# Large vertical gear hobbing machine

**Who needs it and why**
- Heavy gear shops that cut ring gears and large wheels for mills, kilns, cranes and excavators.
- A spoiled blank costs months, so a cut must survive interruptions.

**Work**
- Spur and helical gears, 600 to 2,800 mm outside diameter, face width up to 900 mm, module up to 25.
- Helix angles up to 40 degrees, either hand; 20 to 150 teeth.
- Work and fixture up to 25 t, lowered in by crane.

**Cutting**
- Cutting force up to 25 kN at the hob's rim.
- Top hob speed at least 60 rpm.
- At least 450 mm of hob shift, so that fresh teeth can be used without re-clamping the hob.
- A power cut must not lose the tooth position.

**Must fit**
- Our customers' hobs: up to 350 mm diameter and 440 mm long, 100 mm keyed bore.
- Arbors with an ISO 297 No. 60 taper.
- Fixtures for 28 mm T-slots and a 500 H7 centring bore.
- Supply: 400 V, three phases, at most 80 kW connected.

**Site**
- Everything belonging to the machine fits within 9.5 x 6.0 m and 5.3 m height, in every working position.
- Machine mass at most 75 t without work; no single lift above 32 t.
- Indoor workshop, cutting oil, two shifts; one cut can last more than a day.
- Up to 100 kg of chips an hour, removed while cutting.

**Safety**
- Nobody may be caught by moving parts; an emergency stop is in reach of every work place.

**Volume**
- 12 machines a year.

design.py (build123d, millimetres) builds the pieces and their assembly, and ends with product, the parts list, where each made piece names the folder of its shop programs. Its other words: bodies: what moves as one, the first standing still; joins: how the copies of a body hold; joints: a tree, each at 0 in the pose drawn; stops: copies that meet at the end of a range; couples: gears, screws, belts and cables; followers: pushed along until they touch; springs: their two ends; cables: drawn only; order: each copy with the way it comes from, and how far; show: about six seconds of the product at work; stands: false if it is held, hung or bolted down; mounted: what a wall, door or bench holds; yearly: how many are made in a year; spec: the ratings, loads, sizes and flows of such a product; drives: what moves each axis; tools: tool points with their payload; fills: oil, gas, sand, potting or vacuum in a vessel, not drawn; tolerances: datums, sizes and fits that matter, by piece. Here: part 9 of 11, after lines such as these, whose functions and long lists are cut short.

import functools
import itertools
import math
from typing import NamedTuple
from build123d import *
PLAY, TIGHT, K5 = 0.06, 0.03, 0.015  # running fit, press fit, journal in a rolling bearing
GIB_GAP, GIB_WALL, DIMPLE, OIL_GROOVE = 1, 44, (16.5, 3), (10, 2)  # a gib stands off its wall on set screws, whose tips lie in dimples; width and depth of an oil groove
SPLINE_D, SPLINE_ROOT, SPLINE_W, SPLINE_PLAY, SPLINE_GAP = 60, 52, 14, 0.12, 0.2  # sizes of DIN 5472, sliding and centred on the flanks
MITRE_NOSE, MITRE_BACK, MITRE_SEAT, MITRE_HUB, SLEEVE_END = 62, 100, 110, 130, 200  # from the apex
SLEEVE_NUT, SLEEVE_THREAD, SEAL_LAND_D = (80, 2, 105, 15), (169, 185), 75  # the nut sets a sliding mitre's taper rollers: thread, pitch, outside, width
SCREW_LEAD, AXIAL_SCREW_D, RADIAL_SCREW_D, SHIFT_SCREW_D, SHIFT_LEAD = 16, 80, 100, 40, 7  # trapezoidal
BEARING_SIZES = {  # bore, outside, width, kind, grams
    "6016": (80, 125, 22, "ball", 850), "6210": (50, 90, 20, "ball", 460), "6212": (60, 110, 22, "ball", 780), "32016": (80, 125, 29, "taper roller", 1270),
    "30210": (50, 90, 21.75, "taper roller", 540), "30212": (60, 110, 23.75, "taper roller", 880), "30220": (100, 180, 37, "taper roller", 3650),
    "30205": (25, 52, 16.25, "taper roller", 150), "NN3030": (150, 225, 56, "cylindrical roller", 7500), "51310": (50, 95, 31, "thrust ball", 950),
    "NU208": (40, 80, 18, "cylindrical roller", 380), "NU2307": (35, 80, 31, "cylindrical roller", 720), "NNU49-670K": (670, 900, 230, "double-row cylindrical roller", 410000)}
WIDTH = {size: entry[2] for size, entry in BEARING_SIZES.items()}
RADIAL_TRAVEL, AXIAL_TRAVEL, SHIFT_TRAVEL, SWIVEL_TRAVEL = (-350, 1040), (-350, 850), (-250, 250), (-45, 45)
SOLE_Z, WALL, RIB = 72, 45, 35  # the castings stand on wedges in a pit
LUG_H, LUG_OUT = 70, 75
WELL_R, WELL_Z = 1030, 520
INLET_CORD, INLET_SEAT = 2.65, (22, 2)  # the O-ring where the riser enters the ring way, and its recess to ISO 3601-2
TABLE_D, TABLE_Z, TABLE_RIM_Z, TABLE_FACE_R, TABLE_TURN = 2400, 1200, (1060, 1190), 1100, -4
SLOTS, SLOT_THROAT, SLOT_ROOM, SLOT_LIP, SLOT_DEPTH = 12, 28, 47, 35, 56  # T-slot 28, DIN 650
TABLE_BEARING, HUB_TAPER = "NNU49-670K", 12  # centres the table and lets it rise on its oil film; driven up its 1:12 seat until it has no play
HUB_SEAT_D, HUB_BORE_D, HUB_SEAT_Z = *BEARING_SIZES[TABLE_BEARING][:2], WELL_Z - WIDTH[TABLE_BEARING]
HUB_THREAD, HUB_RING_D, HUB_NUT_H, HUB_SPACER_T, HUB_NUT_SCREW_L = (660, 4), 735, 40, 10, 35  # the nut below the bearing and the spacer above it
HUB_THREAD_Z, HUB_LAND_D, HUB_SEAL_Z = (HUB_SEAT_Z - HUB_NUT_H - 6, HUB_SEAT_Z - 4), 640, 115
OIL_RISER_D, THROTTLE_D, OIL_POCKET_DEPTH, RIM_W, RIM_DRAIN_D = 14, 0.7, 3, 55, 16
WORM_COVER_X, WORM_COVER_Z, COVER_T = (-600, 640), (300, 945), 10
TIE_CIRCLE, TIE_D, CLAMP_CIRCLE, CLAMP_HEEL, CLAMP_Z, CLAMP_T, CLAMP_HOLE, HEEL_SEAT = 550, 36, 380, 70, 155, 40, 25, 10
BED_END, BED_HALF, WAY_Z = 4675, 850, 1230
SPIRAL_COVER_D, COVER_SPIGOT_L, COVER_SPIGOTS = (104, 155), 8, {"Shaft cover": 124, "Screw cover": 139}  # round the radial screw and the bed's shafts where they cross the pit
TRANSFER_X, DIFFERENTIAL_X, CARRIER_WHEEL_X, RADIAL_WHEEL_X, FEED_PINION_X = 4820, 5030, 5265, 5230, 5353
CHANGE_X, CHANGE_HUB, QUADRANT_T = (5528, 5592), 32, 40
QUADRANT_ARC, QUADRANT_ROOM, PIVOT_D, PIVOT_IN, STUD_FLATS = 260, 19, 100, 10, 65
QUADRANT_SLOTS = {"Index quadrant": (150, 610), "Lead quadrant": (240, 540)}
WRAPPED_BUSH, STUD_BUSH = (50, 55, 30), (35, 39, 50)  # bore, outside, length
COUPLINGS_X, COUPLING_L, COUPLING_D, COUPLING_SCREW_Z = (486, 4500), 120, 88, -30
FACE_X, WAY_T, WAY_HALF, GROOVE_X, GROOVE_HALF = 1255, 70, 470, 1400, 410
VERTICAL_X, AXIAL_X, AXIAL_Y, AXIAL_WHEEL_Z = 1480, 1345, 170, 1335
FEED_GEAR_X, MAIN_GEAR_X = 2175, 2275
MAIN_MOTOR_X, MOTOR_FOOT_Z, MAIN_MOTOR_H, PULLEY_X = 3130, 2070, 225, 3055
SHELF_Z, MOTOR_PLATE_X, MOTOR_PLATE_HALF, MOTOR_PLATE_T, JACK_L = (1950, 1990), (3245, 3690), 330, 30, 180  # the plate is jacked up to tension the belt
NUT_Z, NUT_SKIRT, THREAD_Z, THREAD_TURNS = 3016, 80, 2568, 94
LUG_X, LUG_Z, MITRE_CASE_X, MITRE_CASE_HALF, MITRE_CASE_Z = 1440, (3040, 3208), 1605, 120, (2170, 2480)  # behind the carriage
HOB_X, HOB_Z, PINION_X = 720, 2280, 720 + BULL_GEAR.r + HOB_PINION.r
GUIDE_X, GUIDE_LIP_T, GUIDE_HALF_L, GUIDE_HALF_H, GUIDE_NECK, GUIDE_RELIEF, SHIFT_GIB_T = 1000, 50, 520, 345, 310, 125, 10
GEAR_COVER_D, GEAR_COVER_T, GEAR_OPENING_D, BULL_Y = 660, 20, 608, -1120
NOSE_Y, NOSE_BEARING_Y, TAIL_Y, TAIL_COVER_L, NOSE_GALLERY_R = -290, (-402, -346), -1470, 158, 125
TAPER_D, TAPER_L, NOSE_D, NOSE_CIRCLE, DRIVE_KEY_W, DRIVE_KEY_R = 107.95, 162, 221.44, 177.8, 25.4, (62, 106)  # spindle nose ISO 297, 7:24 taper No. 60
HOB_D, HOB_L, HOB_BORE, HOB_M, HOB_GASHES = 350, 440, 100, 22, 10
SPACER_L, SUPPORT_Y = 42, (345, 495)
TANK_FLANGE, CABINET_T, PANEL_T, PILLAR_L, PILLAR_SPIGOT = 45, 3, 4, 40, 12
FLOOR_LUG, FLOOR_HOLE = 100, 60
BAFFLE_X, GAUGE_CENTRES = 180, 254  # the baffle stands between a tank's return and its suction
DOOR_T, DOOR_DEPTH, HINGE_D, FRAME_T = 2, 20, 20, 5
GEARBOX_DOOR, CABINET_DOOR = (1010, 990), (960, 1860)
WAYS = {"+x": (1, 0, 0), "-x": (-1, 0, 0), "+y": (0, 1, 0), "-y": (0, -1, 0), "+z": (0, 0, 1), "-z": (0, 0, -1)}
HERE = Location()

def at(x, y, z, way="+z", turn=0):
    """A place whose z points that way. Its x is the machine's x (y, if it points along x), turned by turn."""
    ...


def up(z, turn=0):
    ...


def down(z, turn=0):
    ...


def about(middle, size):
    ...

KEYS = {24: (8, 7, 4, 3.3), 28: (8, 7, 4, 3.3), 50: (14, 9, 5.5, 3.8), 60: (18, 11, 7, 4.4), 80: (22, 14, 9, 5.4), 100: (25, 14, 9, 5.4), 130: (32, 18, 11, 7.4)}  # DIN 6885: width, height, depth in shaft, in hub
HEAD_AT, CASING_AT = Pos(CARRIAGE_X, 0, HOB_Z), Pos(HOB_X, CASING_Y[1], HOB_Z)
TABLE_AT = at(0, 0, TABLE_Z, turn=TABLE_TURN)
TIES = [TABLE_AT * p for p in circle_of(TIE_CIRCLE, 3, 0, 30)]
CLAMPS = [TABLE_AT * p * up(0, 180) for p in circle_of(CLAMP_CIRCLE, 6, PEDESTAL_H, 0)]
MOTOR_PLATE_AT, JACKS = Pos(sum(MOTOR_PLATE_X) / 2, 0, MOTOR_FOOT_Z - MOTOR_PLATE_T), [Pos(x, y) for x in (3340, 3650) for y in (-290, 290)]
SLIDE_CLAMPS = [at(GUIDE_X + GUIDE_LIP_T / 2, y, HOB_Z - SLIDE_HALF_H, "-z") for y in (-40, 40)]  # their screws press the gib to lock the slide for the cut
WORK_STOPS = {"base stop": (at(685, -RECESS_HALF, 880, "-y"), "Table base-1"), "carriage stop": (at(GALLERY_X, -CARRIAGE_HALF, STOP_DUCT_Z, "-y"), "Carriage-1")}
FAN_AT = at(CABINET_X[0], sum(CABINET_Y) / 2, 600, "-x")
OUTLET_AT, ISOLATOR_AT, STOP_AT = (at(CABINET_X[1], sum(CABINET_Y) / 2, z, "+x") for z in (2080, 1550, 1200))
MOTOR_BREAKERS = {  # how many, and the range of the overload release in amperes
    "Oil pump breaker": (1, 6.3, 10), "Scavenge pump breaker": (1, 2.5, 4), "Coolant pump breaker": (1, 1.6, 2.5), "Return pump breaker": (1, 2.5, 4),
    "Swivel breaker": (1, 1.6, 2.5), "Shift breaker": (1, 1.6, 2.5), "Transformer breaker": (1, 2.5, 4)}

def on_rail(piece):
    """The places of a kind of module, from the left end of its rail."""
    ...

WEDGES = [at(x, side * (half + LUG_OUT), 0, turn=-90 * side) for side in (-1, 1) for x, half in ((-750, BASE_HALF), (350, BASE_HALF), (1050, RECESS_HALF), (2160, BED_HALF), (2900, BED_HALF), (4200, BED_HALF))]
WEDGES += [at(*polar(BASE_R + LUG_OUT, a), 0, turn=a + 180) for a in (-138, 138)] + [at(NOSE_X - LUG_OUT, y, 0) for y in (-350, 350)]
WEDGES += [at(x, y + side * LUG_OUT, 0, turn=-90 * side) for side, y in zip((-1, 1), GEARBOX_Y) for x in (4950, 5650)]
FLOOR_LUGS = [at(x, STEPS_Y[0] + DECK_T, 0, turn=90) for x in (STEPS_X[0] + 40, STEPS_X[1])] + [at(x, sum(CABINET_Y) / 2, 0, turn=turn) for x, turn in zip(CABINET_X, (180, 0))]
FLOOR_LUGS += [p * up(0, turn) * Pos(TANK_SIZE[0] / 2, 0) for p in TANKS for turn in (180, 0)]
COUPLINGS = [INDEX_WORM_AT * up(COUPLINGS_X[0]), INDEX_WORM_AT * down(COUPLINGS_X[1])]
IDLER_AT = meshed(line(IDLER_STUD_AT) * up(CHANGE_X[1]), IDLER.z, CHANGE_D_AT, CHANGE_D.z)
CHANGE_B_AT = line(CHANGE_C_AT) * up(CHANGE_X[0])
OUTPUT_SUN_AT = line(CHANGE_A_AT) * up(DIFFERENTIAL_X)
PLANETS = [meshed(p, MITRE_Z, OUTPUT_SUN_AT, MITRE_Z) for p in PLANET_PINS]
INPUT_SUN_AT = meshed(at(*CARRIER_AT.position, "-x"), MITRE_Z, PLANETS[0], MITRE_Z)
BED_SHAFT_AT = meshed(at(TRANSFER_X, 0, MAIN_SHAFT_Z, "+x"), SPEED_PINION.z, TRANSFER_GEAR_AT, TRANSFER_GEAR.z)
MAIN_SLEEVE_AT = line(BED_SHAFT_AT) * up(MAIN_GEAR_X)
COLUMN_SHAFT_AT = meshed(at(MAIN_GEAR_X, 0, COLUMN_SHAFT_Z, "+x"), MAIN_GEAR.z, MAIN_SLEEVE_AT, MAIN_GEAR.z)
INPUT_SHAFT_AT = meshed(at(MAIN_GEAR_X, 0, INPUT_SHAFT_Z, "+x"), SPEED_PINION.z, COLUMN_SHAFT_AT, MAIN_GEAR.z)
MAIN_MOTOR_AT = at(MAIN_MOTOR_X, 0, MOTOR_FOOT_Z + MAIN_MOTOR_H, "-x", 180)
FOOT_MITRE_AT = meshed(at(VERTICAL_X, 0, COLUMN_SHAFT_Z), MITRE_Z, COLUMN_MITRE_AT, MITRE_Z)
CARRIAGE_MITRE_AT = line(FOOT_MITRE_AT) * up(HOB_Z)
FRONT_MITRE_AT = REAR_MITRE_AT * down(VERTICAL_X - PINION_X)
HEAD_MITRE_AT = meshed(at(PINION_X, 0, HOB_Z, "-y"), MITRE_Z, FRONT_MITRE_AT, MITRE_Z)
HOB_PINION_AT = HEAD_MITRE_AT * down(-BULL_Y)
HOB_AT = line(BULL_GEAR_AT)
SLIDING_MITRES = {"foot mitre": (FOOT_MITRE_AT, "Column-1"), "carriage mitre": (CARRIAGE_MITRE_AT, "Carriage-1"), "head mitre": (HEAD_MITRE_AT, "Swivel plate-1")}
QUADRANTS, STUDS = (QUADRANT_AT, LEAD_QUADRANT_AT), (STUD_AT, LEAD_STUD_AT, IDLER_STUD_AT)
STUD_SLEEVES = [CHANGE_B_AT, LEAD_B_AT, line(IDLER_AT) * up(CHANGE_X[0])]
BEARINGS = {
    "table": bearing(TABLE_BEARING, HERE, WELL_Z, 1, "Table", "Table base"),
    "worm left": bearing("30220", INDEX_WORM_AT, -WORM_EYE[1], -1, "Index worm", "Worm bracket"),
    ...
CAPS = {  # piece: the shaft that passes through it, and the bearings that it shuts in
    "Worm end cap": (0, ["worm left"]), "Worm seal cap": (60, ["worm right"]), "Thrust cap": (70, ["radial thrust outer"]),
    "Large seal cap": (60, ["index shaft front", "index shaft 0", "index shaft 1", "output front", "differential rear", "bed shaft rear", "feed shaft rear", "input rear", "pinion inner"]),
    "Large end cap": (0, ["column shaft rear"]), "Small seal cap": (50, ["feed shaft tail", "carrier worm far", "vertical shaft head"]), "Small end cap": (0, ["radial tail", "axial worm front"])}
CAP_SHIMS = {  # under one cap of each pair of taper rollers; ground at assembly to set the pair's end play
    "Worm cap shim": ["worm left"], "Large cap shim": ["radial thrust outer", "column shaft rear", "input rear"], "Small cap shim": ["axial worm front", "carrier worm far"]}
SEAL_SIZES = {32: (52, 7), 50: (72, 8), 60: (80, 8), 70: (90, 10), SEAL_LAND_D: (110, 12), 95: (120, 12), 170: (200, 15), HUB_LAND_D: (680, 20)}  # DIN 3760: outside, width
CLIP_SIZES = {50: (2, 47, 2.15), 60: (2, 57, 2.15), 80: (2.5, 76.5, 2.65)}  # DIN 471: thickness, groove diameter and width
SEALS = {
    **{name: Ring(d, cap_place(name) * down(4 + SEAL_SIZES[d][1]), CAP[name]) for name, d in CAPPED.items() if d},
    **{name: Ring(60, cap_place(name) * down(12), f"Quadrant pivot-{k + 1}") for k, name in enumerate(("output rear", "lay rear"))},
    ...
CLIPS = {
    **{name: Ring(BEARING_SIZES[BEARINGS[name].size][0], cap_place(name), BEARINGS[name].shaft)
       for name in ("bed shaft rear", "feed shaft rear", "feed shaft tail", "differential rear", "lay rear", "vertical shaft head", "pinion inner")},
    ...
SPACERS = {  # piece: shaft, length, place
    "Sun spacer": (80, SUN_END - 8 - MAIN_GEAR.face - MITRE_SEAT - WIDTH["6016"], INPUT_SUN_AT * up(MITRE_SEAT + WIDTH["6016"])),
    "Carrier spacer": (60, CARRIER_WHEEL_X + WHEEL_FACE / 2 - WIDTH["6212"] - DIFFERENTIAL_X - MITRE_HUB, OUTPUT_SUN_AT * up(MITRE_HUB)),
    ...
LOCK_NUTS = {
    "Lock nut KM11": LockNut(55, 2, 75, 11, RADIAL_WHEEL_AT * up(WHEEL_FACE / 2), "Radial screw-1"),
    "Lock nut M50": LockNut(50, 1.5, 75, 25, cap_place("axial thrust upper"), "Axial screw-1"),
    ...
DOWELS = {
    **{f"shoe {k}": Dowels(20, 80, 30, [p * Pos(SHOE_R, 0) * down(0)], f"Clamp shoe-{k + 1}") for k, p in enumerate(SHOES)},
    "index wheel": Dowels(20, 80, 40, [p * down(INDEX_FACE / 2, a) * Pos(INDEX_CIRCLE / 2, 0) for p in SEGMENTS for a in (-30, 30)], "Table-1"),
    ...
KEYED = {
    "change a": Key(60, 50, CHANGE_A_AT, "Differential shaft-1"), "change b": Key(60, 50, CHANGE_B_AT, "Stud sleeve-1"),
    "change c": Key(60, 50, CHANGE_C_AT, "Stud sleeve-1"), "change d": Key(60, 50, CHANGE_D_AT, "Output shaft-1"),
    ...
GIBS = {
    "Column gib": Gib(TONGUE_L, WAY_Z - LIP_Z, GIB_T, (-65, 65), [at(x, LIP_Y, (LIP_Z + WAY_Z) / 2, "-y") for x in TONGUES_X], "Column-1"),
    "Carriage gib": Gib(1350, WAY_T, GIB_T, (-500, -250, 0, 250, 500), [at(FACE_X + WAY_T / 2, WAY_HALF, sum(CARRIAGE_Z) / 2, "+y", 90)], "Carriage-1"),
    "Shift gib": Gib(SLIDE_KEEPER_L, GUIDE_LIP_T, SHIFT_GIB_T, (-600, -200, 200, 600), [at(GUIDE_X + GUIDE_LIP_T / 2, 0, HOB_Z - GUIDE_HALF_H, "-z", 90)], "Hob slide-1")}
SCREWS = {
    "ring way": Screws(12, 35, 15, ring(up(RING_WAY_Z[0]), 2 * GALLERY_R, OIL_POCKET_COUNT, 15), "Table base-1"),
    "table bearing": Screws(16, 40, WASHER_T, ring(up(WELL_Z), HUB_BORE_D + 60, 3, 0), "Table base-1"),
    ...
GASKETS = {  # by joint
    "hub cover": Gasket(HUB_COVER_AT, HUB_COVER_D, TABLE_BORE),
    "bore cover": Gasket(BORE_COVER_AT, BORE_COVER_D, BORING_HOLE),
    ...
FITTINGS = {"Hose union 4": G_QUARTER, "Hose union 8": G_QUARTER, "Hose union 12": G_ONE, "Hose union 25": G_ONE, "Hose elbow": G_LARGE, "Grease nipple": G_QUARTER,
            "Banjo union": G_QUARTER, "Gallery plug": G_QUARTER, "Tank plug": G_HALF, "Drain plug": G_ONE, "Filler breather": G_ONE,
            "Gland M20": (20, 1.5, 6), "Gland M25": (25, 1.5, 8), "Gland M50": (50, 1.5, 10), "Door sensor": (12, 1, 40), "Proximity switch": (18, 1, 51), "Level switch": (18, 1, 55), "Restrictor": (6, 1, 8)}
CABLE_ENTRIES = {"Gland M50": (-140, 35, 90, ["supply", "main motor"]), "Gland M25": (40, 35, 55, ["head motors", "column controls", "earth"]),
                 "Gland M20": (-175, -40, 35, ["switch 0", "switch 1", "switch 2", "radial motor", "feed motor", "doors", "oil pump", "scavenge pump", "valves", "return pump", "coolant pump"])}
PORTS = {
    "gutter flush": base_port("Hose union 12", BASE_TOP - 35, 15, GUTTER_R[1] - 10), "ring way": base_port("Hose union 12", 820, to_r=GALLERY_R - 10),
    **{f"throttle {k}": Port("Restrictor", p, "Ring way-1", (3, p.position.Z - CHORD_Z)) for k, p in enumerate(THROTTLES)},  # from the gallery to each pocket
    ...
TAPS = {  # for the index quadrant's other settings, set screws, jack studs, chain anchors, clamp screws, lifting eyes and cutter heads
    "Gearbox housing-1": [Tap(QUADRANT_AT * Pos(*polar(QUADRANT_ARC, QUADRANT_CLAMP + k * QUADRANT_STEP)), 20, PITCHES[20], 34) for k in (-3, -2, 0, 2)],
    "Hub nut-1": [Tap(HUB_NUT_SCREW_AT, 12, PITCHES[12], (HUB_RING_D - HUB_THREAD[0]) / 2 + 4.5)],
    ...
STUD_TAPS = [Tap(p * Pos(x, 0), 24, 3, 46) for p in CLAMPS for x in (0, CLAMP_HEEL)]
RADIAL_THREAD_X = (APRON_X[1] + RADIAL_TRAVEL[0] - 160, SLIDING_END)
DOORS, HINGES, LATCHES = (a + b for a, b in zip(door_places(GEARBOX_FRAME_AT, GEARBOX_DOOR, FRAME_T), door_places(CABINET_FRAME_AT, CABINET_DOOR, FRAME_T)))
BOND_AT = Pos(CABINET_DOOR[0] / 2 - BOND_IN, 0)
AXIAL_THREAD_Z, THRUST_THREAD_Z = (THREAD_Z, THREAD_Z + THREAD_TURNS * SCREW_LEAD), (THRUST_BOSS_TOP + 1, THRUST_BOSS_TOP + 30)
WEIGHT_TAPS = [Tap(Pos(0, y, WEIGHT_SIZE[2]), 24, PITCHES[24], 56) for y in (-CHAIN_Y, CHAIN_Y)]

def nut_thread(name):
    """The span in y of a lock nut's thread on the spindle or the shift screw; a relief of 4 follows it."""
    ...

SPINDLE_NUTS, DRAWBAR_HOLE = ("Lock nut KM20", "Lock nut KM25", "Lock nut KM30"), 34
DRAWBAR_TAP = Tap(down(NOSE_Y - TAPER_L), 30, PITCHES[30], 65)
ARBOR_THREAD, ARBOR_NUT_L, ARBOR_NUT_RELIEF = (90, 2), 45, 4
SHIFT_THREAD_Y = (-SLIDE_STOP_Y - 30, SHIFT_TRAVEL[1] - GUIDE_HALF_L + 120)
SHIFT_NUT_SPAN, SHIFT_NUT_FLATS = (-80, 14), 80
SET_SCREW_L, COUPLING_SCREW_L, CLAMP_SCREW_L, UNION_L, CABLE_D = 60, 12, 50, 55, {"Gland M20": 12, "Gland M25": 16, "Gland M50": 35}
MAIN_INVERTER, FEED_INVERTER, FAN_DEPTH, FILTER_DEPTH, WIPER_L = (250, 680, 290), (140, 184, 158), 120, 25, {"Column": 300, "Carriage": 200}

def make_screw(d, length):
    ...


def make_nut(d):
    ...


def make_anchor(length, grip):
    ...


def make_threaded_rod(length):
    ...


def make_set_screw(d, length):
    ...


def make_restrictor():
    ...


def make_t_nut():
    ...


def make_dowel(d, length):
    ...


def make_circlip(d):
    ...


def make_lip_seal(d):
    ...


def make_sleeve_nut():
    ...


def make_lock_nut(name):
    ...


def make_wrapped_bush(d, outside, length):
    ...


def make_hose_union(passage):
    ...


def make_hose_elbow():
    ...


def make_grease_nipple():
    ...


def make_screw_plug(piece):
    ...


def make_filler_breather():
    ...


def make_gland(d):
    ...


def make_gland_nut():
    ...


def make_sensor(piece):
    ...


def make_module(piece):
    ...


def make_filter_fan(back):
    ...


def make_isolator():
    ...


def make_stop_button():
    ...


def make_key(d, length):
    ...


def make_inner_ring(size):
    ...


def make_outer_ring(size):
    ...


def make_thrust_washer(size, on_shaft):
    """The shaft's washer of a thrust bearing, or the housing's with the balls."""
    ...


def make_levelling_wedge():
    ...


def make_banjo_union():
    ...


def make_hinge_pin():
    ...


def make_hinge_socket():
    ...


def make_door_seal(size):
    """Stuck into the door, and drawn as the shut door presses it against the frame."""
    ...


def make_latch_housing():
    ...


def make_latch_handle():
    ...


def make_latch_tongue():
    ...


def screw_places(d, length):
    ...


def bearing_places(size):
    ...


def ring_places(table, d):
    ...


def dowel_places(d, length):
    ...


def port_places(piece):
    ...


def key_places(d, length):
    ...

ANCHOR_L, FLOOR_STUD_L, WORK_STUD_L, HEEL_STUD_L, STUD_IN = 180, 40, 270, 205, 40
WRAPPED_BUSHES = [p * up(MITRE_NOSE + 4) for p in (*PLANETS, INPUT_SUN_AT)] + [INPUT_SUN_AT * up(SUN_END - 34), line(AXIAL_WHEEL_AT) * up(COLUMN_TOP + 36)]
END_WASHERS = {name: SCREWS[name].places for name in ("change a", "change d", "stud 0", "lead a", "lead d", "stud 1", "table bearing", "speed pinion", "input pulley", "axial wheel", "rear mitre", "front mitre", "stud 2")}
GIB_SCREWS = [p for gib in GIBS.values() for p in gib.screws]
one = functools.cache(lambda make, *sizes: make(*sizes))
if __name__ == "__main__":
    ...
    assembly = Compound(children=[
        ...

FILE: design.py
        *[p * one(make_module, "Power supply") for p in on_rail("Power supply")],  # Power supply
        *[p * one(make_module, "Control fuse") for p in on_rail("Control fuse")],  # Control fuse
        *[p * one(make_module, "Safety relay") for p in on_rail("Safety relay")],  # Safety relay
        *[p * one(make_module, "Control relay") for p in on_rail("Control relay")],  # Control relay
        *[p * one(make_module, "Power terminal") for p in on_rail("Power terminal")],  # Power terminal
        *[p * one(make_module, "Terminal block") for p in on_rail("Terminal block")],  # Terminal block
        *[p * one(make_module, "Controller") for p in on_rail("Controller")],  # Controller
        FAN_AT * make_filter_fan(FAN_DEPTH),  # Filter fan-1
        OUTLET_AT * make_filter_fan(FILTER_DEPTH),  # Outlet filter-1
        ISOLATOR_AT * make_isolator(),  # Isolator-1
        *[p * one(make_stop_button) for p in (STOP_AT, *(place for place, _ in WORK_STOPS.values()))],  # Stop button
        *[p * one(make_hinge_pin) for p in HINGES],  # Hinge pin
        *[p * up(0, 90 if k % 4 < 2 else -90) * one(make_hinge_socket) for k, p in enumerate(HINGES)],  # Hinge socket
        *[p * one(make_latch_housing) for p in LATCHES],  # Latch housing
        *[p * one(make_latch_handle) for p in LATCHES],  # Latch handle
        *[p * one(make_latch_tongue) for p in LATCHES],  # Latch tongue
        *[p * one(make_door_seal, GEARBOX_DOOR) for p in DOORS[:2]],  # Gearbox door seal
        *[p * one(make_door_seal, CABINET_DOOR) for p in DOORS[2:]],  # Cabinet door seal
        *[p * BOND_AT * down(0) * one(make_screw, 6, 16) for p in DOORS[2:]],  # Earth screw
        *[p * BOND_AT * up(DOOR_T) * one(make_nut, 6) for p in DOORS[2:]],  # Earth nut
        *[p * one(make_hose_union, 4) for p in port_places("Hose union 4")],  # Hose union 4
        *[p * one(make_hose_union, 8) for p in port_places("Hose union 8")],  # Hose union 8
        *[p * one(make_hose_union, 12) for p in port_places("Hose union 12")],  # Hose union 12
        *[p * one(make_hose_union, 25) for p in port_places("Hose union 25")],  # Hose union 25
        *[p * one(make_sensor, "Level switch") for p in port_places("Level switch")],  # Level switch
        *[p * one(make_hose_elbow) for p in port_places("Hose elbow")],  # Hose elbow
        *[p * one(make_grease_nipple) for p in port_places("Grease nipple")],  # Grease nipple
        *[p * one(make_restrictor) for p in port_places("Restrictor")],  # Restrictor
        *[p * one(make_banjo_union) for p in port_places("Banjo union")],  # Banjo union
        *[p * one(make_screw_plug, "Gallery plug") for p in port_places("Gallery plug")],  # Gallery plug
        *[p * one(make_screw_plug, "Tank plug") for p in port_places("Tank plug")],  # Tank plug
        *[p * one(make_screw_plug, "Drain plug") for p in port_places("Drain plug")],  # Drain plug
        *[p * one(make_filler_breather) for p in port_places("Filler breather")],  # Filler breather
        *[p * one(make_gland, 20) for p in port_places("Gland M20")],  # Gland M20
        *[p * one(make_gland, 25) for p in port_places("Gland M25")],  # Gland M25
        *[p * one(make_gland, 50) for p in port_places("Gland M50")],  # Gland M50
        *[p * one(make_sensor, "Door sensor") for p in port_places("Door sensor")],  # Door sensor
        *[p * one(make_sensor, "Proximity switch") for p in port_places("Proximity switch")],  # Proximity switch
        *[PORTS[name].place * down(-PANEL_T) * one(make_gland_nut) for name in CABLE_ENTRIES["Gland M50"][3]],  # Gland nut
        *[p * one(make_levelling_wedge) for p in WEDGES],  # Levelling wedge
        *[p * one(make_anchor, ANCHOR_L, SOLE_Z + LUG_H) for p in WEDGES],  # Anchor stud

        *[p * Pos(FLOOR_HOLE, 0) * one(make_anchor, FLOOR_STUD_L, COVER_T) for p in FLOOR_LUGS],  # Floor stud
        *[p * up(-SLOT_LIP) * one(make_t_nut) for p in TIES],  # T-nut
        *[p * up(QUADRANT_ROOM) * one(make_t_nut) for p in STUDS],  # T-nut
        *[p * up(WORK_STUD_L - STUD_IN) * one(make_threaded_rod, WORK_STUD_L) for p in CLAMPS],  # Work stud
        *[p * Pos(CLAMP_HEEL, 0, CLAMP_Z + HEEL_SEAT) * one(make_threaded_rod, HEEL_STUD_L) for p in CLAMPS],  # Heel stud
        *[p * up(CLAMP_Z + CLAMP_T) * one(make_nut, 24) for p in CLAMPS],  # Clamp nut
        *[p * up(SHELF_Z[0] + JACK_L) * one(make_threaded_rod, JACK_L) for p in JACKS],  # Jack stud
        *[p * seat * one(make_nut, 24) for seat in (down(MOTOR_FOOT_Z - MOTOR_PLATE_T), up(MOTOR_FOOT_Z)) for p in JACKS],  # Jack nut
        *[p * up(SET_SCREW_L - GIB_WALL - GIB_GAP - DIMPLE[1]) * one(make_set_screw, 16, SET_SCREW_L) for p in GIB_SCREWS],  # Gib screw
        *[p * at((SPLINE_D - PLAY) / 2 + COUPLING_SCREW_L, 0, COUPLING_SCREW_Z, "+x") * one(make_set_screw, 8, COUPLING_SCREW_L) for p in COUPLINGS],  # Coupling screw
        *[p * up(CLAMP_SCREW_L - GIB_WALL - GIB_GAP) * one(make_screw, 16, CLAMP_SCREW_L) for p in SLIDE_CLAMPS],  # Clamp screw
        *[p * one(make_nut, 16) for p in GIB_SCREWS],  # Gib nut
        LOCK_NUTS["Lock nut KM11"].place * make_lock_nut("Lock nut KM11"),  # Lock nut KM11-1
        LOCK_NUTS["Lock nut M50"].place * make_lock_nut("Lock nut M50"),  # Lock nut M50-1
        LOCK_NUTS["Lock nut KM30"].place * make_lock_nut("Lock nut KM30"),  # Lock nut KM30-1
        LOCK_NUTS["Lock nut KM25"].place * make_lock_nut("Lock nut KM25"),  # Lock nut KM25-1
        LOCK_NUTS["Lock nut KM20"].place * make_lock_nut("Lock nut KM20"),  # Lock nut KM20-1
        LOCK_NUTS["Lock nut M25"].place * make_lock_nut("Lock nut M25"),  # Lock nut M25-1
        *[p * up(MITRE_SEAT + 2 * WIDTH["32016"]) * one(make_sleeve_nut) for p, _ in SLIDING_MITRES.values()],  # Sleeve nut
        *[p * one(make_wrapped_bush, *WRAPPED_BUSH) for p in WRAPPED_BUSHES],  # Wrapped bush
        *[p * up(z) * one(make_wrapped_bush, *STUD_BUSH) for p in STUD_SLEEVES for z in (-CHANGE_HUB - 4, 3 * CHANGE_HUB - 2 - STUD_BUSH[2])],  # Stud bush
        *[p * one(make_inner_ring, "6016") for p in bearing_places("6016")],  # Bearing 6016 inner
        *[p * one(make_outer_ring, "6016") for p in bearing_places("6016")],  # Bearing 6016 outer
        *[p * one(make_inner_ring, "6210") for p in bearing_places("6210")],  # Bearing 6210 inner
        *[p * one(make_outer_ring, "6210") for p in bearing_places("6210")],  # Bearing 6210 outer
        *[p * one(make_inner_ring, "6212") for p in bearing_places("6212")],  # Bearing 6212 inner
        *[p * one(make_outer_ring, "6212") for p in bearing_places("6212")],  # Bearing 6212 outer
        *[p * one(make_inner_ring, "32016") for p in bearing_places("32016")],  # Bearing 32016 inner
        *[p * one(make_outer_ring, "32016") for p in bearing_places("32016")],  # Bearing 32016 outer
        *[p * one(make_inner_ring, "30210") for p in bearing_places("30210")],  # Bearing 30210 inner
        *[p * one(make_outer_ring, "30210") for p in bearing_places("30210")],  # Bearing 30210 outer
        *[p * one(make_inner_ring, "30212") for p in bearing_places("30212")],  # Bearing 30212 inner
        *[p * one(make_outer_ring, "30212") for p in bearing_places("30212")],  # Bearing 30212 outer
        *[p * one(make_inner_ring, "30220") for p in bearing_places("30220")],  # Bearing 30220 inner
        *[p * one(make_outer_ring, "30220") for p in bearing_places("30220")],  # Bearing 30220 outer
        *[p * one(make_inner_ring, "30205") for p in bearing_places("30205")],  # Bearing 30205 inner
        *[p * one(make_outer_ring, "30205") for p in bearing_places("30205")],  # Bearing 30205 outer
        *[p * one(make_inner_ring, "NN3030") for p in bearing_places("NN3030")],  # Bearing NN3030 inner
        *[p * one(make_outer_ring, "NN3030") for p in bearing_places("NN3030")],  # Bearing NN3030 outer
        *[p * one(make_inner_ring, "NU208") for p in bearing_places("NU208")],  # Bearing NU208 inner
        *[p * one(make_outer_ring, "NU208") for p in bearing_places("NU208")],  # Bearing NU208 outer
        *[p * one(make_inner_ring, "NU2307") for p in bearing_places("NU2307")],  # Bearing NU2307 inner
        *[p * one(make_outer_ring, "NU2307") for p in bearing_places("NU2307")],  # Bearing NU2307 outer
        *[p * one(make_inner_ring, TABLE_BEARING) for p in bearing_places(TABLE_BEARING)],  # Bearing NNU49-670K inner
        *[p * one(make_outer_ring, TABLE_BEARING) for p in bearing_places(TABLE_BEARING)],  # Bearing NNU49-670K outer
        *[p * one(make_thrust_washer, "51310", True) for p in bearing_places("51310")],  # Bearing 51310 inner
        *[p * one(make_thrust_washer, "51310", False) for p in bearing_places("51310")],  # Bearing 51310 outer
        *[p * one(make_lip_seal, 32) for p in ring_places(SEALS, 32)],  # Lip seal 32
        *[p * one(make_lip_seal, 50) for p in ring_places(SEALS, 50)],  # Lip seal 50
        *[p * one(make_lip_seal, 60) for p in ring_places(SEALS, 60)],  # Lip seal 60
        *[p * one(make_lip_seal, 70) for p in ring_places(SEALS, 70)],  # Lip seal 70
        *[p * one(make_lip_seal, SEAL_LAND_D) for p in ring_places(SEALS, SEAL_LAND_D)],  # Lip seal 75
        *[p * one(make_lip_seal, 95) for p in ring_places(SEALS, 95)],  # Lip seal 95
        *[p * one(make_lip_seal, 170) for p in ring_places(SEALS, 170)],  # Lip seal 170
        *[p * one(make_lip_seal, HUB_LAND_D) for p in ring_places(SEALS, HUB_LAND_D)],  # Lip seal 640
        *[p * one(make_circlip, 50) for p in ring_places(CLIPS, 50)],  # Circlip 50
        *[p * one(make_circlip, 60) for p in ring_places(CLIPS, 60)],  # Circlip 60
        *[p * one(make_circlip, 80) for p in ring_places(CLIPS, 80)],  # Circlip 80
        *[p * one(make_dowel, 12, 45) for p in dowel_places(12, 45)],  # Dowel 12x45
        *[p * one(make_dowel, 12, 50) for p in dowel_places(12, 50)],  # Dowel 12x50
        *[p * one(make_dowel, 16, 120) for p in dowel_places(16, 120)],  # Dowel 16x120
        *[p * one(make_dowel, 20, 80) for p in dowel_places(20, 80)],  # Dowel 20x80
        *[p * one(make_key, 24, 36) for p in key_places(24, 36)],  # Key 8x36
        *[p * one(make_key, 50, 45) for p in key_places(50, 45)],  # Key 14x45
        *[p * one(make_key, 50, 63) for p in key_places(50, 63)],  # Key 14x63
        *[p * one(make_key, 60, 50) for p in key_places(60, 50)],  # Key 18x50
        *[p * one(make_key, 60, 70) for p in key_places(60, 70)],  # Key 18x70
        *[p * one(make_key, 80, 70) for p in key_places(80, 70)],  # Key 22x70
        *[p * one(make_key, 100, 125) for p in key_places(100, 125)],  # Key 25x125
        *[p * one(make_key, 100, 280) for p in key_places(100, 280)],  # Key 25x280
        *[p * one(make_key, 130, 100) for p in key_places(130, 100)],  # Key 32x100
        *[p * one(make_screw, 4, 6) for p in screw_places(4, 6)],  # Screw M4x6
        *[p * one(make_screw, 4, 12) for p in screw_places(4, 12)],  # Screw M4x12
        *[p * one(make_screw, 5, 12) for p in screw_places(5, 12)],  # Screw M5x12
        *[p * one(make_screw, 5, 50) for p in screw_places(5, 50)],  # Screw M5x50
        *[p * one(make_screw, 6, 16) for p in screw_places(6, 16)],  # Screw M6x16
        *[p * one(make_screw, 8, 20) for p in screw_places(8, 20)],  # Screw M8x20
        *[p * one(make_screw, 8, 30) for p in screw_places(8, 30)],  # Screw M8x30
        *[p * one(make_screw, 8, 70) for p in screw_places(8, 70)],  # Screw M8x70
        *[p * one(make_screw, 12, 30) for p in screw_places(12, 30)],  # Screw M12x30
        *[p * one(make_screw, 12, 35) for p in screw_places(12, 35)],  # Screw M12x35
        *[p * one(make_screw, 12, 45) for p in screw_places(12, 45)],  # Screw M12x45
        *[p * one(make_screw, 16, 40) for p in screw_places(16, 40)],  # Screw M16x40
        *[p * one(make_screw, 16, 50) for p in screw_places(16, 50)],  # Screw M16x50
        *[p * one(make_screw, 20, 70) for p in screw_places(20, 70)],  # Screw M20x70
        *[p * one(make_screw, 24, 90) for p in screw_places(24, 90)],  # Screw M24x90
        *[p * one(make_screw, 30, 110) for p in screw_places(30, 110)],  # Screw M30x110
    ])


# ---------------------------------------------------------------- pieces
def named(text):
    """The copies in a list such as "Bed, Main gear-1, 3 Tie stud"."""
    if isinstance(text, list):
        return text
    found = []
    for name in text.split(", "):
        count, _, piece = name.partition(" ")
        found += [f"{piece}-{k + 1}" for k in range(int(count))] if count.isdigit() else [name if name.rpartition("-")[2].isdigit() else name + "-1"]
    return found


def numbered(table, piece_of, count=lambda entry: 1):
    """The copies of each entry of a table, numbered through by piece."""
    counters = {piece_of(entry): itertools.count(1) for entry in table.values()}
    return {name: [f"{piece_of(entry)}-{next(counters[piece_of(entry)])}" for _ in range(count(entry))] for name, entry in table.items()}


SCREW = numbered(SCREWS, lambda s: f"Screw M{s.d}x{s.length}", lambda s: len(s.places))
KEY = numbered(KEYED, lambda k: f"Key {KEYS[k.d][0]}x{k.length}")
INNER, OUTER = numbered(BEARINGS, lambda b: f"Bearing {b.size} inner"), numbered(BEARINGS, lambda b: f"Bearing {b.size} outer")
SEAL, CLIP, FITTING = numbered(SEALS, lambda s: f"Lip seal {s.d}"), numbered(CLIPS, lambda c: f"Circlip {c.d}"), numbered(PORTS, lambda p: p.piece)
DOWEL = numbered(DOWELS, lambda pins: f"Dowel {pins.d}x{pins.length}", lambda pins: len(pins.places))
GASKET = {joint: f"{joint.capitalize()} gasket" for joint in GASKETS}
WASHER = numbered(END_WASHERS, lambda places: "End washer", len)
GIB_SCREW, GIB_NUT = (numbered(GIBS, lambda gib: piece, lambda gib: len(gib.screws)) for piece in ("Gib screw", "Gib nut"))
GREEN, DARK, PALE, ORANGE, OCHRE, MOTOR_GREY = "#8fae86 paint", "#34383e paint", "#c9cfc2 paint", "#9a5420 paint", "#7a5f2c paint", "#6d7f78 paint"
MADE = [  # material, finish, pieces
    ("cast iron", GREEN, "Table base, Worm bracket, Bed, Gearbox housing, Gearbox lid, Column, Column cap, Motor bracket, Side box, Port cover, Carriage, Swivel plate, Hob slide, "
                         "Gear casing, Gear cover, Tail cover, Nose cap, Shift cap, Drum cover, Outboard support"),
    ("cast iron", "#55524c steel", "Table, Counterweight, Input pulley, Motor pulley, Apron cheek"),
    ("cast iron", OCHRE, "Pedestal"),
    ("ductile iron", "#55524c steel", "Differential carrier"),
    ("structural steel S355", "blackened steel", ", ".join(QUADRANT_SLOTS)),
    ("aluminium A356", GREEN, "Feed hood, Motor hood, Side box hood"),
    ("mild steel S235", GREEN, "Worm cover, Bore cover, Trough lid, Gearbox door frame, Gearbox door, Tank shell, Tank end, Oil tank lid, Coolant tank lid, Foot sump, Cap lid, Conduit, Rating plate, "
                               "Ladder rail, Ladder rung, Ladder stay, Head sump, Chip deflector, Tank front, Tank baffle, Drain boss, Motor plate, Mitre sump, Stand pipe, Mitre lid, Oil pan"),
    ("mild steel S235", "#3d5548 paint", "Step side"),
    ("mild steel S235", DARK, "Nose deck, Nose seam strip, Side seam strip, Corner deck, Side deck, Step treads, Floor lug, Hub cover"),
    ("mild steel S235", OCHRE, "Inspection cover"),
    ("mild steel S235", ORANGE, "Drip tray, Tool tray"),
    ("mild steel S235", PALE, "Cabinet door, Cabinet shell, Cabinet plate, Cabinet front, Panel pillar"),
    ("galvanised steel DX51D", "zinc steel", "Mounting panel"),
    ("mild steel S235", "zinc steel", "Gland plate, Trip cam, Shaft guard, Pointer"),
    ("stainless steel 304", "stainless steel", "Swivel scale"),
    ("mild steel S235", "steel", "Way cover, Worm shim, Motor seat shim, Bearing ring, " + ", ".join(CAP_SHIMS)),
    ("steel C45", "steel", "Tie stud, Shaft coupling, Shaft collar, End washer, Column keeper, Carriage keeper, Slide keeper, Clamp shoe, Guide rod, Chain anchor, Sheave axle, Chain sheave, Lay shaft, "
                           "Hub nut, Hub spacer, Motor seat, Bearing sleeve, Quadrant pivot, Differential lock, Carrier ring, Shift coupling, Stud sleeve, " + ", ".join([*CAPS, *SPACERS])),
    ("steel C45", "blackened steel", "Clamp post, Work clamp, Arbor nut, Drawbar"),
    ("alloy steel 42CrMo4", "steel", "Change gear 48, Change gear 28, Index shaft, Bed shaft, Feed shaft, Radial screw, Differential shaft, Output shaft, Change gear stud, Column shaft, Input shaft, Vertical shaft, Axial screw, "
                                     "Swivel shaft, Swivel ring, Shift screw, Change gear 80, Change gear 56, Change gear 70, Change gear 32, Arbor spacer, Drive key"),
    ("nitriding steel 31CrMoV9", "steel", "Index worm, Main gear, Transfer gear, Feed gear, Feed pinion, Planet gear, Planet pin, Input sun gear, Differential worm, Radial worm, "
                                          "Main sleeve gear, Feed sleeve gear, Speed pinion, Sliding mitre gear, Axial worm, Swivel pinion, Bull gear, Pinion shaft, Hob spindle, Hob arbor"),
    ("case-hardening steel 20MnCr5", "steel", "Mitre gear, Sliding mitre gear"),
    ("bronze CuSn12", "bronze", "Ring way, Index wheel, Radial nut, Feed wheel, Carrier wheel, Column gib, Axial nut, Carriage gib, Shift gib, Support bush, Shift nut"),
    ("rubber NBR", "#b9bdb4 rubber", "Splash flap"),
    ("rubber NBR", "black rubber", ", ".join([*GASKET.values(), "Mitre bung"]))]


def thread(male, d, pitch, span, place=HERE):
    start, end = (list((place * up(z)).position) for z in span)
    return {"male": male, "d": d, "pitch": pitch, "from": start, "to": end}


THREADS = {
    "Radial screw": [thread(True, RADIAL_SCREW_D, SCREW_LEAD, RADIAL_THREAD_X, up(-RADIAL_WHEEL_X)), thread(True, 55, 2, (22, 40))],
    "Table": [thread(True, *HUB_THREAD, HUB_THREAD_Z, up(-TABLE_Z))], "Hub nut": [thread(False, *HUB_THREAD, (0, HUB_NUT_H))],
    "Radial nut": [thread(False, RADIAL_SCREW_D, SCREW_LEAD, (-140, 25))],
    "Axial screw": [thread(True, AXIAL_SCREW_D, SCREW_LEAD, AXIAL_THREAD_Z, up(-AXIAL_WHEEL_Z)), thread(True, 50, 1.5, THRUST_THREAD_Z, up(-AXIAL_WHEEL_Z))],
    "Axial nut": [thread(False, AXIAL_SCREW_D, SCREW_LEAD, (-NUT_SKIRT, LUG_Z[1] - NUT_Z))],
    "Shift screw": [thread(True, SHIFT_SCREW_D, SHIFT_LEAD, SHIFT_THREAD_Y), thread(True, 25, 1.5, nut_thread("Lock nut M25"))], "Shift nut": [thread(False, SHIFT_SCREW_D, SHIFT_LEAD, SHIFT_NUT_SPAN)],
    "Hob spindle": [thread(True, *LOCK_NUTS[name][:2], nut_thread(name)) for name in SPINDLE_NUTS],
    "Hob arbor": [thread(True, *ARBOR_THREAD, (0, 50), up(HOB_L / 2 + SPACER_L)), thread(False, 30, 3.5, (-DRAWBAR_TAP.deep, 0), DRAWBAR_TAP.place)],
    "Arbor nut": [thread(False, *ARBOR_THREAD, (ARBOR_NUT_RELIEF, ARBOR_NUT_L))], "Drawbar": [thread(True, 30, 3.5, (-20, 50), up(NOSE_Y - TAPER_L - TAIL_Y))],
    "Pedestal": [thread(False, t.d, t.pitch, (-t.deep, 0), TABLE_AT.inverse() * t.place) for t in STUD_TAPS],
    "Tie stud": [thread(True, 24, 3, (-50, 0))], "Sliding mitre gear": [thread(True, *SLEEVE_NUT[:2], SLEEVE_THREAD)],
    "Chain anchor": [thread(True, 24, 3, (-48, 0))], "Carriage": [thread(False, t.d, t.pitch, (-t.deep, 0), HEAD_AT.inverse() * t.place) for t in TAPS["Carriage-1"]],
    "Counterweight": [thread(False, t.d, t.pitch, (-t.deep, 0), t.place) for t in WEIGHT_TAPS]}


def bought(name, grams, finish="steel", material="steel", **more):
    return {"bought": name, "grams": grams, "finish": finish, "material": material, **more}


def unit(name, parts, finish="steel"):
    """A bought unit of several pieces, with the grams of each; the finish is its first piece's."""
    return {piece: bought(name, grams, "steel" if k else finish) for k, (piece, grams) in enumerate(parts.items())}


def bearing_rings(size):
    d, outside, width, kind, grams = BEARING_SIZES[size]
    rings = {f"Bearing {size} outer": round(0.7 * grams), f"Bearing {size} inner": round(0.3 * grams)}
    return {piece: {"bought": f"BEARING {size}"} for piece in rings} if kind == "ball" else unit(f"{kind} bearing, class P5, {d} x {outside} x {width} ({size})", rings)


def fitting(piece, name, grams, finish="zinc steel", material="steel"):
    d, pitch, length = FITTINGS[piece]
    return {piece: bought(name, grams, finish, material, threads=[thread(True, d, pitch, (0, -length))])}


def switchgear(name, grams, finish="light grey plastic"):
    return bought(name, grams, finish, "PA6-GF30 V0")


PIECES = {
    **{piece: {"folder": piece.lower().replace(" ", "_"), "material": material, "finish": finish, **({"threads": THREADS[piece]} if piece in THREADS else {})}
       for material, finish, pieces in MADE for piece in pieces.split(", ")},
    **unit("three-phase cage motor, frame 225M on feet, 45 kW, 1480 rpm, 400 V", {"Main motor case": 230750, "Main motor shaft": 94250}, MOTOR_GREY),
    **unit("synchronous servo motor with multi-turn absolute encoder, flange FF215, 4 kW, 26.5 N m from 0 to 1440 rpm, 400 V", {"Feed motor case": 19000, "Feed motor shaft": 9000}, MOTOR_GREY),
    **unit("four-stage planetary gear motor with spring-set brake, absolute encoder and splined shaft, 0.75 kW, 1.3 rpm, 3200 N m, 400 V", {"Swivel motor case": 42000, "Swivel motor shaft": 12000}, MOTOR_GREY),
    **unit("planetary gear motor with brake and absolute encoder, 0.75 kW, 70 rpm, 90 N m, 400 V", {"Shift motor case": 14000, "Shift motor shaft": 4000}, GREEN),
    **unit("barrel hinge with weld noses, 20 x 120", {"Hinge pin": 178, "Hinge socket": 102}),
    **unit("quarter-turn latch with T-handle, 22.5 hole, grip 25", {"Latch housing": 55, "Latch handle": 130, "Latch tongue": 30}, "chrome"),
    "Hob": bought("gear hob module 22, 350 x 440 x 100, single start, 10 gashes, HSS", 145000),
    "Belt": bought("banded V-belt 5 x SPB 2360", 3000, "black rubber", "rubber"),
    "Eye bolt": bought("eye bolt DIN580 M48, 8600 kg, steel C15E", 6400, GREEN, threads=[thread(True, 48, 5, (0, -68))]),
    "Coolant cock": bought("hand-worked plug cock G1 1/4 with flat nozzle, 200 L/min", 9000, "#5e2a22 paint"),
    "Lubricator": bought("central way oiler with 8 L tank, 230 V, 100 W, 20 bar", 7000, MOTOR_GREY, "aluminium and plastic"),
    "Oil distributor": bought("progressive oil distributor, up to five metered outlets, 100 bar", 1400, "zinc steel"),
    "Terminal box": bought("terminal box 160 x 110 x 75 with lugs, earth stud and cable glands, IP65", 1100, MOTOR_GREY, "aluminium"),
    "Head pump": bought("oil-immersed gear pump set 2 L/min, 5 bar, 90 W, 230 V", 4800, MOTOR_GREY),
    **{f"{slide} wiper": bought(f"steel-backed way wiper 25 high, cut to {length}", length // 3, "black rubber", "steel and nbr") for slide, length in WIPER_L.items()},
    "Cover seal": bought(f"round-section sealing ring of NBR 70 for a {GEAR_OPENING_D} bore", 51, "black rubber", "rubber NBR"),
    "Sealing cap": bought("rubber-covered bore sealing cap 120 x 12", 130, "black rubber", "steel and nbr"),
    "Inlet seal": bought(f"round-section sealing ring of NBR 70, {INLET_CORD} thick, for a {INLET_SEAT[0]} recess", 1, "black rubber", "rubber NBR"),
    **{piece: bought(f"telescopic spiral spring cover 104 x 155, 390 to 1800 long, with centring flange {spigot}", 9000, "blackened steel", "spring steel") for piece, spigot in COVER_SPIGOTS.items()},
    "Safety mat": bought("pressure-sensitive safety mat 795 x 740 x 11, two channels, 24 V", 8000, "black rubber", "rubber NBR"),
    "Motor blower": bought("plate-mounted axial fan 300 with guard, 1800 m3/h, 230 V 130 W", 5500, MOTOR_GREY),
    "Stud bush": bought("self-lubricating wrapped composite bush 35 x 39 x 50", 85, "bronze", "bronze"),
    "Sleeve nut": bought("self-locking round shaft nut with face holes M80x2, 105 x 15", 400, threads=[thread(False, *SLEEVE_NUT[:2], (0, SLEEVE_NUT[3]))]),
    **fitting("Restrictor", f"screw-in orifice M6 x 8, bore {THROTTLE_D}", 2, "brass", "brass"),
    "Control panel": bought("push-button panel with stop button and read-outs of the radial and axial positions, IP65, 24 V", 16000, PALE),
    "Junction box": bought("terminal box 600 x 200 x 130, IP65", 9000, GREEN),
    "Oil pump": bought("tank-top gear pump set 40 L/min, 40 bar, 4 kW, 400 V", 52000, GREEN),
    "Scavenge pump": bought("tandem gear pump set with separate inlets, 2 x 35 L/min, 5 bar, 1.5 kW, 400 V", 38000, GREEN),
    "Coolant pump": bought("coolant immersion pump 200 L/min, 350 deep, 750 W, 400 V", 17000, GREEN),
    "Return filter": bought("oil filter for tank lid, 100 L/min, G1, 10 micron", 1200, "aluminium", "aluminium"),
    "Oil valve block": bought("manifold with relief valve, pressure switch, flow regulators for 18 and 2.5 L/min and three solenoid valves NG6, 24 V", 25000, "blackened steel"),
    "Levelling wedge": bought("bolt-through wedge mount 250 x 160 x 72, 8000 kg", 15840, DARK, "cast iron"),
    "T-nut": bought("T-slot nut DIN508 M24 x 28", 320, "blackened steel", threads=[thread(False, 24, 3, (-18, 18))]),
    **unit("hinged-belt chip conveyor 400 wide, 150 kg/h, with 250 W gear motor and overload switch, screened sump and immersion pump 250 L/min, 1.1 kW, safe to run dry, 400 V",
           {"Chip conveyor": 290000, "Return pump": 19000}, GREEN),
    "Chip basket": bought("slotted strainer basket 300 x 250 with rim", 4800, "stainless steel", "stainless steel 304"),
    "Level gauge": bought("oil level gauge 254 mm centres, M12", 238, "aluminium", "aluminium and clear pa6", threads=[thread(True, 12, 1.75, (0, -21), Pos(0, y)) for y in about(0, GAUGE_CENTRES)]),
    **unit("limit switch EN 50041 with roller plunger, 1 NC 1 NO, 240 V 3 A", {"Limit switch body": 320, "Limit switch plunger": 27}, "red plastic"),
    "Main inverter": bought("frequency inverter 45 kW, 400 V, 90 A, 250 x 680 x 290", 34000, "dark grey plastic", "aluminium and pc-abs v0"),
    "Feed inverter": bought("servo inverter with encoder input and position control, 4 kW, 400 V, 9.5 A, 140 x 184 x 158", 2300, "dark grey plastic", "aluminium and pc-abs v0"),
    "Main breaker": bought("moulded-case breaker 3-pole 125 A 36 kA", 1370, "dark grey plastic", "BMC"),
    "Control transformer": bought("control transformer 400 V to 230 V, 1000 VA", 12500, "blackened steel"),
    "Earth bar": bought("earth bar 30 x 5 x 400 with eight M8 terminals", 600, "copper", "copper"),
    "Top-hat rail": bought("top-hat rail EN 60715 35 x 7.5 x 800", 280, "zinc steel"),
    "Wiring duct": bought("slotted wiring duct 60 x 60 x 800", 280, "grey plastic", "PVC"),
    "Circuit breaker": switchgear("circuit breaker 3-pole C16 400 V", 204),
    **{piece: switchgear(f"motor-protective breaker for rail, 3-pole, {low} to {high} A, 400 V", 280) for piece, (_, low, high) in MOTOR_BREAKERS.items()},
    "Fuse holder": switchgear("fuse holder for rail, 3-pole, with links 22 x 58 gR 100 A", 700),
    "Main contactor": switchgear("contactor 3-pole 95 A, coil 24 V DC", 1013, "grey plastic"),
    "Contactor": switchgear("motor contactor for rail, 3-pole 4 kW 9 A, coil 24 V DC", 130, "grey plastic"),
    "Power supply": switchgear("rail power supply 24 V 20 A 480 W", 1039, "aluminium"),
    "Control fuse": switchgear("electronic fuse for rail, four channels, 24 V 6 A", 130),
    "Safety relay": switchgear("two-channel safety relay for rail, 24 V", 193, "yellow plastic"),
    "Controller": switchgear("compact logic controller for rail, 24 inputs, 16 outputs, 24 V 12 W", 520, "grey plastic"),
    "Control relay": switchgear("rail module of eight plug-in relays, 24 V 6 A", 880, "blue plastic"),
    "Power terminal": switchgear("block of four rail terminals, 35 mm2, 125 A", 164),
    "Terminal block": switchgear("strip of 75 rail terminals 4 mm2 32 A, in groups of five", 660),
    "Filter fan": bought("cabinet filter fan, cut-out 292, 550 m3/h, 230 V 70 W", 3600, "light grey plastic", "ABS V0"),
    "Outlet filter": bought("cabinet outlet filter, cut-out 292", 900, "light grey plastic", "ABS V0"),
    "Isolator": bought("enclosed lockable isolator 3-pole 160 A 400 V", 5200, "yellow paint"),
    "Stop button": bought("emergency stop station, 2 NC, 24 V", 220, "red plastic", "PC V0"),
    **fitting("Hose union 8", "hose union G1/4 male, DN8, 250 bar", 60), **fitting("Hose union 12", "reducing hose union G1 male, DN12, 250 bar", 330),
    **fitting("Hose union 25", "hose union G1 male, DN25, 100 bar", 300), **fitting("Level switch", "capacitive level switch M18 x 70 with sealing nut, 24 V", 80, "chrome", "brass"),
    **fitting("Gallery plug", "screw plug DIN908 G1/4, steel, hexagon socket 6", 17), **fitting("Tank plug", "screw plug DIN908 G1/2, steel, hexagon socket 10", 48),
    **fitting("Drain plug", "screw plug DIN908 G1, steel, hexagon socket 17", 130), **fitting("Filler breather", "filler breather cap G1, 40 micron", 110, "black plastic", "PA6"),
    **fitting("Gland M20", "brass cable gland M20 x 1.5, cable 8 to 13 mm, IP68", 45, "chrome", "brass"), **fitting("Gland M25", "brass cable gland M25 x 1.5, cable 10 to 17 mm, IP68", 73, "chrome", "brass"),
    **fitting("Gland M50", "plated cable gland M50 x 1.5 for cable of 27 to 35 mm, IP68", 345, "chrome", "brass"),
    **fitting("Door sensor", "inductive safety sensor M12 with lock nut, 4 mm, 24 V", 40, "chrome", "brass"),
    **fitting("Proximity switch", "inductive proximity switch M18 x 66 with lock nut, 8 mm, 24 V", 70, "chrome", "brass"), **fitting("Grease nipple", "cone grease nipple G1/4 with long thread", 20),
    **fitting("Hose union 4", "hose union G1/4 male, DN4, 250 bar", 60), **fitting("Hose elbow", "swept hose elbow G1 1/2 male, DN38, 16 bar", 750),
    **fitting("Banjo union", "banjo union G1/4 with hollow screw, DN4, 100 bar", 85),
    "Gland nut": bought("hex lock nut M50x1.5, 57 across flats, 5 high", 38, "chrome", "brass", threads=[thread(False, 50, 1.5, (0, 5))]),
    **{piece: bought(f"self-locking slotted shaft nut M{d}x{pitch}, {outside} x {width}", round(0.0056 * (outside ** 2 - d ** 2) * width), threads=[thread(False, d, pitch, (0, width))])
       for piece, (d, pitch, outside, width, *_) in LOCK_NUTS.items()},
    "Wrapped bush": bought("wrapped composite bush 50 x 55 x 30", 95, "bronze", "bronze"),
    **{f"Lip seal {d}": bought(f"rotary shaft seal {d} x {outside} x {w}, type A, nbr", round(0.0017 * (outside ** 2 - d ** 2) * w), "black rubber", "rubber") for d, (outside, w) in SEAL_SIZES.items()},
    **{f"Circlip {d}": bought(f"shaft circlip DIN 471 {d} x {t}, groove {groove} x {w}", round(0.0018 * d * d * t), "blackened steel", "spring steel", flexible=True) for d, (t, groove, w) in CLIP_SIZES.items()},
    **{f"Dowel {pins.d}x{pins.length}": {"bought": f"ISO2338 {pins.d}x{pins.length}"} for pins in DOWELS.values()},
    **{f"{door} door seal": bought(f"self-adhesive foam sealing strip, {metres} m", round(40 * metres), "black rubber", "foam") for door, metres in (("Gearbox", 3.9), ("Cabinet", 5.6))},
    "Earth screw": {"bought": "ISO4762 M6x16"}, "Earth nut": {"bought": "ISO4032 M6"},
    "Coupling screw": {"bought": f"ISO4026 M8x{COUPLING_SCREW_L}"}, "Clamp screw": {"bought": f"ISO4762 M16x{CLAMP_SCREW_L}"},
    "Hub nut screw": {"bought": f"ISO4026 M12x{HUB_NUT_SCREW_L}"},
    "Gib nut": {"bought": "ISO4035 M16"}, "Gib screw": {"bought": f"ISO4026 M16x{SET_SCREW_L}"},
    **{piece: bought(f"bonded anchor M24 with its nut, {length} above the foundation", grams, "zinc steel", "bolt steel 23MnB4") for piece, length, grams in (("Anchor stud", ANCHOR_L, 700), ("Floor stud", FLOOR_STUD_L, 240))},
    **{piece: {"bought": "ISO4032 M24"} for piece in ("Clamp nut", "Jack nut")},
    **{piece: {"bought": f"ROD M24x{length}"} for piece, length in (("Work stud", WORK_STUD_L), ("Heel stud", HEEL_STUD_L), ("Jack stud", JACK_L))},
    **{f"Screw M{s.d}x{s.length}": {"bought": f"ISO4762 M{s.d}x{s.length}"} for s in SCREWS.values()},
    **{f"Key {KEYS[d][0]}x{length}": bought(f"round-ended shaft key {KEYS[d][0]} x {KEYS[d][1]} x {length} to DIN 6885", round(0.0074 * KEYS[d][0] * KEYS[d][1] * length)) for d, length, *_ in KEYED.values()},
    **{piece: entry for size in BEARING_SIZES for piece, entry in bearing_rings(size).items()}}


# ---------------------------------------------------------------- axes
def axis(kind, on, place, way, copies, **more):
    return {"type": kind, "on": on, "at": list(place.position), "axis": list(WAYS[way]), **more}, named(copies)


turns, slides = functools.partial(axis, "hinge"), functools.partial(axis, "slide")
DOOR_COPIES = named("2 Gearbox door, 2 Cabinet door")
DOOR_SEALS, DOOR_BONDS = named("2 Gearbox door seal, 2 Cabinet door seal"), [[], [], *(named(f"Earth screw-{n}, Earth nut-{n}") for n in (1, 2))]
DOOR_NAMES = ["gearbox door far", "gearbox door near", "cabinet door right", "cabinet door left"]

MOVING = {  # each joint, and the body that it moves
    "table": turns("frame", up((HUB_SEAT_Z + WELL_Z) / 2), "+z", "Table, Hub cover, Hub spacer, Hub nut, Hub nut screw, 4 Index wheel, Pedestal, 3 Tie stud, 3 T-nut, 6 Clamp post, 6 Work clamp, 6 Work stud, 6 Heel stud, 6 Clamp nut"),
    "radial": slides("frame", Pos(MAIN_GEAR_X, 0, WAY_Z), "+x",
                     "Column, Foot sump, 4 Column keeper, 2 Column gib, 2 Apron cheek, Radial nut, 2 Guide rod, Column cap, Cap lid, 2 Sheave axle, Motor bracket, Motor hood, Main motor case, Belt, Side box, "
                     "Side box hood, Lubricator, Port cover, Conduit, Rating plate, 2 Ladder rail, 12 Ladder rung, 6 Ladder stay, 2 Way cover, Control panel, Trip cam, Bearing ring-1, Wrapped bush-5, "
                     "Motor plate, 4 Jack stud, 8 Jack nut, 4 Column wiper, Terminal box-1, 2 Oil distributor, Oil pan, Motor blower", range=RADIAL_TRAVEL),
    "axial": slides("radial", Pos(FACE_X, 0, HOB_Z), "+z", "Carriage, 2 Carriage keeper, Carriage gib, Axial nut, 2 Chain anchor, Swivel motor case, Bearing ring-2, Mitre sump, Stand pipe, "
                    "Sealing cap, Pointer, 4 Carriage wiper, Terminal box-2, Oil distributor-3, Stop button-3", range=AXIAL_TRAVEL),
    "swivel": turns("axial", HEAD_AT, "+x", "Swivel plate, Swivel ring, Shift nut, 2 Clamp shoe, Bearing ring-3, Swivel scale, Mitre lid, Mitre bung", range=SWIVEL_TRAVEL),
    "shift": slides("swivel", Pos(GUIDE_X, 0, HOB_Z), "+y", "Hob slide, 2 Slide keeper, Gear casing, Bearing sleeve, Gear cover, Cover seal, Tail cover, Shift cap, Drum cover, Head sump, Eye bolt, Outboard support, Support bush, "
                    "Chip deflector, Splash flap, Coolant cock, Shift motor case, Shift gib, Nose cap, Head pump, Terminal box-3, 2 Clamp screw", range=SHIFT_TRAVEL),
    "hob": turns("shift", HOB_AT * up(NOSE_BEARING_Y[0]), "+y", "Hob spindle, 2 Drive key, Bull gear, Hob arbor, Drawbar, 2 Arbor spacer, Arbor nut, Hob"),
    "pinion shaft": turns("shift", HOB_PINION_AT, "+y", "Pinion shaft"),
    "head mitre": turns("swivel", HEAD_MITRE_AT, "+y", "Sliding mitre gear-3, Sleeve nut-3"),
    "swivel shaft": turns("axial", FRONT_MITRE_AT, "+x", "Swivel shaft, Mitre gear-2, Mitre gear-3, Swivel spacer, Shaft collar-4"),
    "carriage mitre": turns("axial", CARRIAGE_MITRE_AT, "+z", "Sliding mitre gear-2, Sleeve nut-2"),
    "vertical shaft": turns("radial", FOOT_MITRE_AT, "+z", "Vertical shaft"),
    "foot mitre": turns("radial", FOOT_MITRE_AT, "+z", "Sliding mitre gear-1, Sleeve nut-1"),
    "column shaft": turns("radial", COLUMN_SHAFT_AT, "+x", "Column shaft, Main gear-1, Mitre gear-1, Column spacer"),
    "input shaft": turns("radial", INPUT_SHAFT_AT, "+x", "Input shaft, Speed pinion, Input pulley, Pinion spacer, Shaft collar-3"),
    "main motor": turns("radial", MAIN_MOTOR_AT, "+x", "Main motor shaft, Motor pulley"),
    "main sleeve": turns("radial", MAIN_SLEEVE_AT, "+x", "Main sleeve gear"),
    "bed shaft": turns("frame", BED_SHAFT_AT, "+x", "Bed shaft, Speed pinion-2"),
    "input sun": turns("frame", INPUT_SUN_AT, "+x", "Input sun gear, Transfer gear, Sun spacer, Wrapped bush-3, Wrapped bush-4"),
    **{f"planet {k + 1}": turns("frame", p * up(MITRE_BACK), "+z", f"Planet gear-{k + 1}, Wrapped bush-{k + 1}") for k, p in enumerate(PLANETS)},  # the carrier stands still for spur gears
    "output sun": turns("frame", OUTPUT_SUN_AT, "+x", "Differential shaft, Mitre gear-4, Carrier spacer, Change gear 80, Shaft collar-1"),
    "stud gears": turns("frame", CHANGE_B_AT, "+x", "Stud sleeve, 2 Stud bush, Change gear 56, Change gear 56-3"),
    "idler": turns("frame", IDLER_AT, "+x", "Stud sleeve-3, Stud bush-5, Stud bush-6, Idler spacer, Change gear 32"),
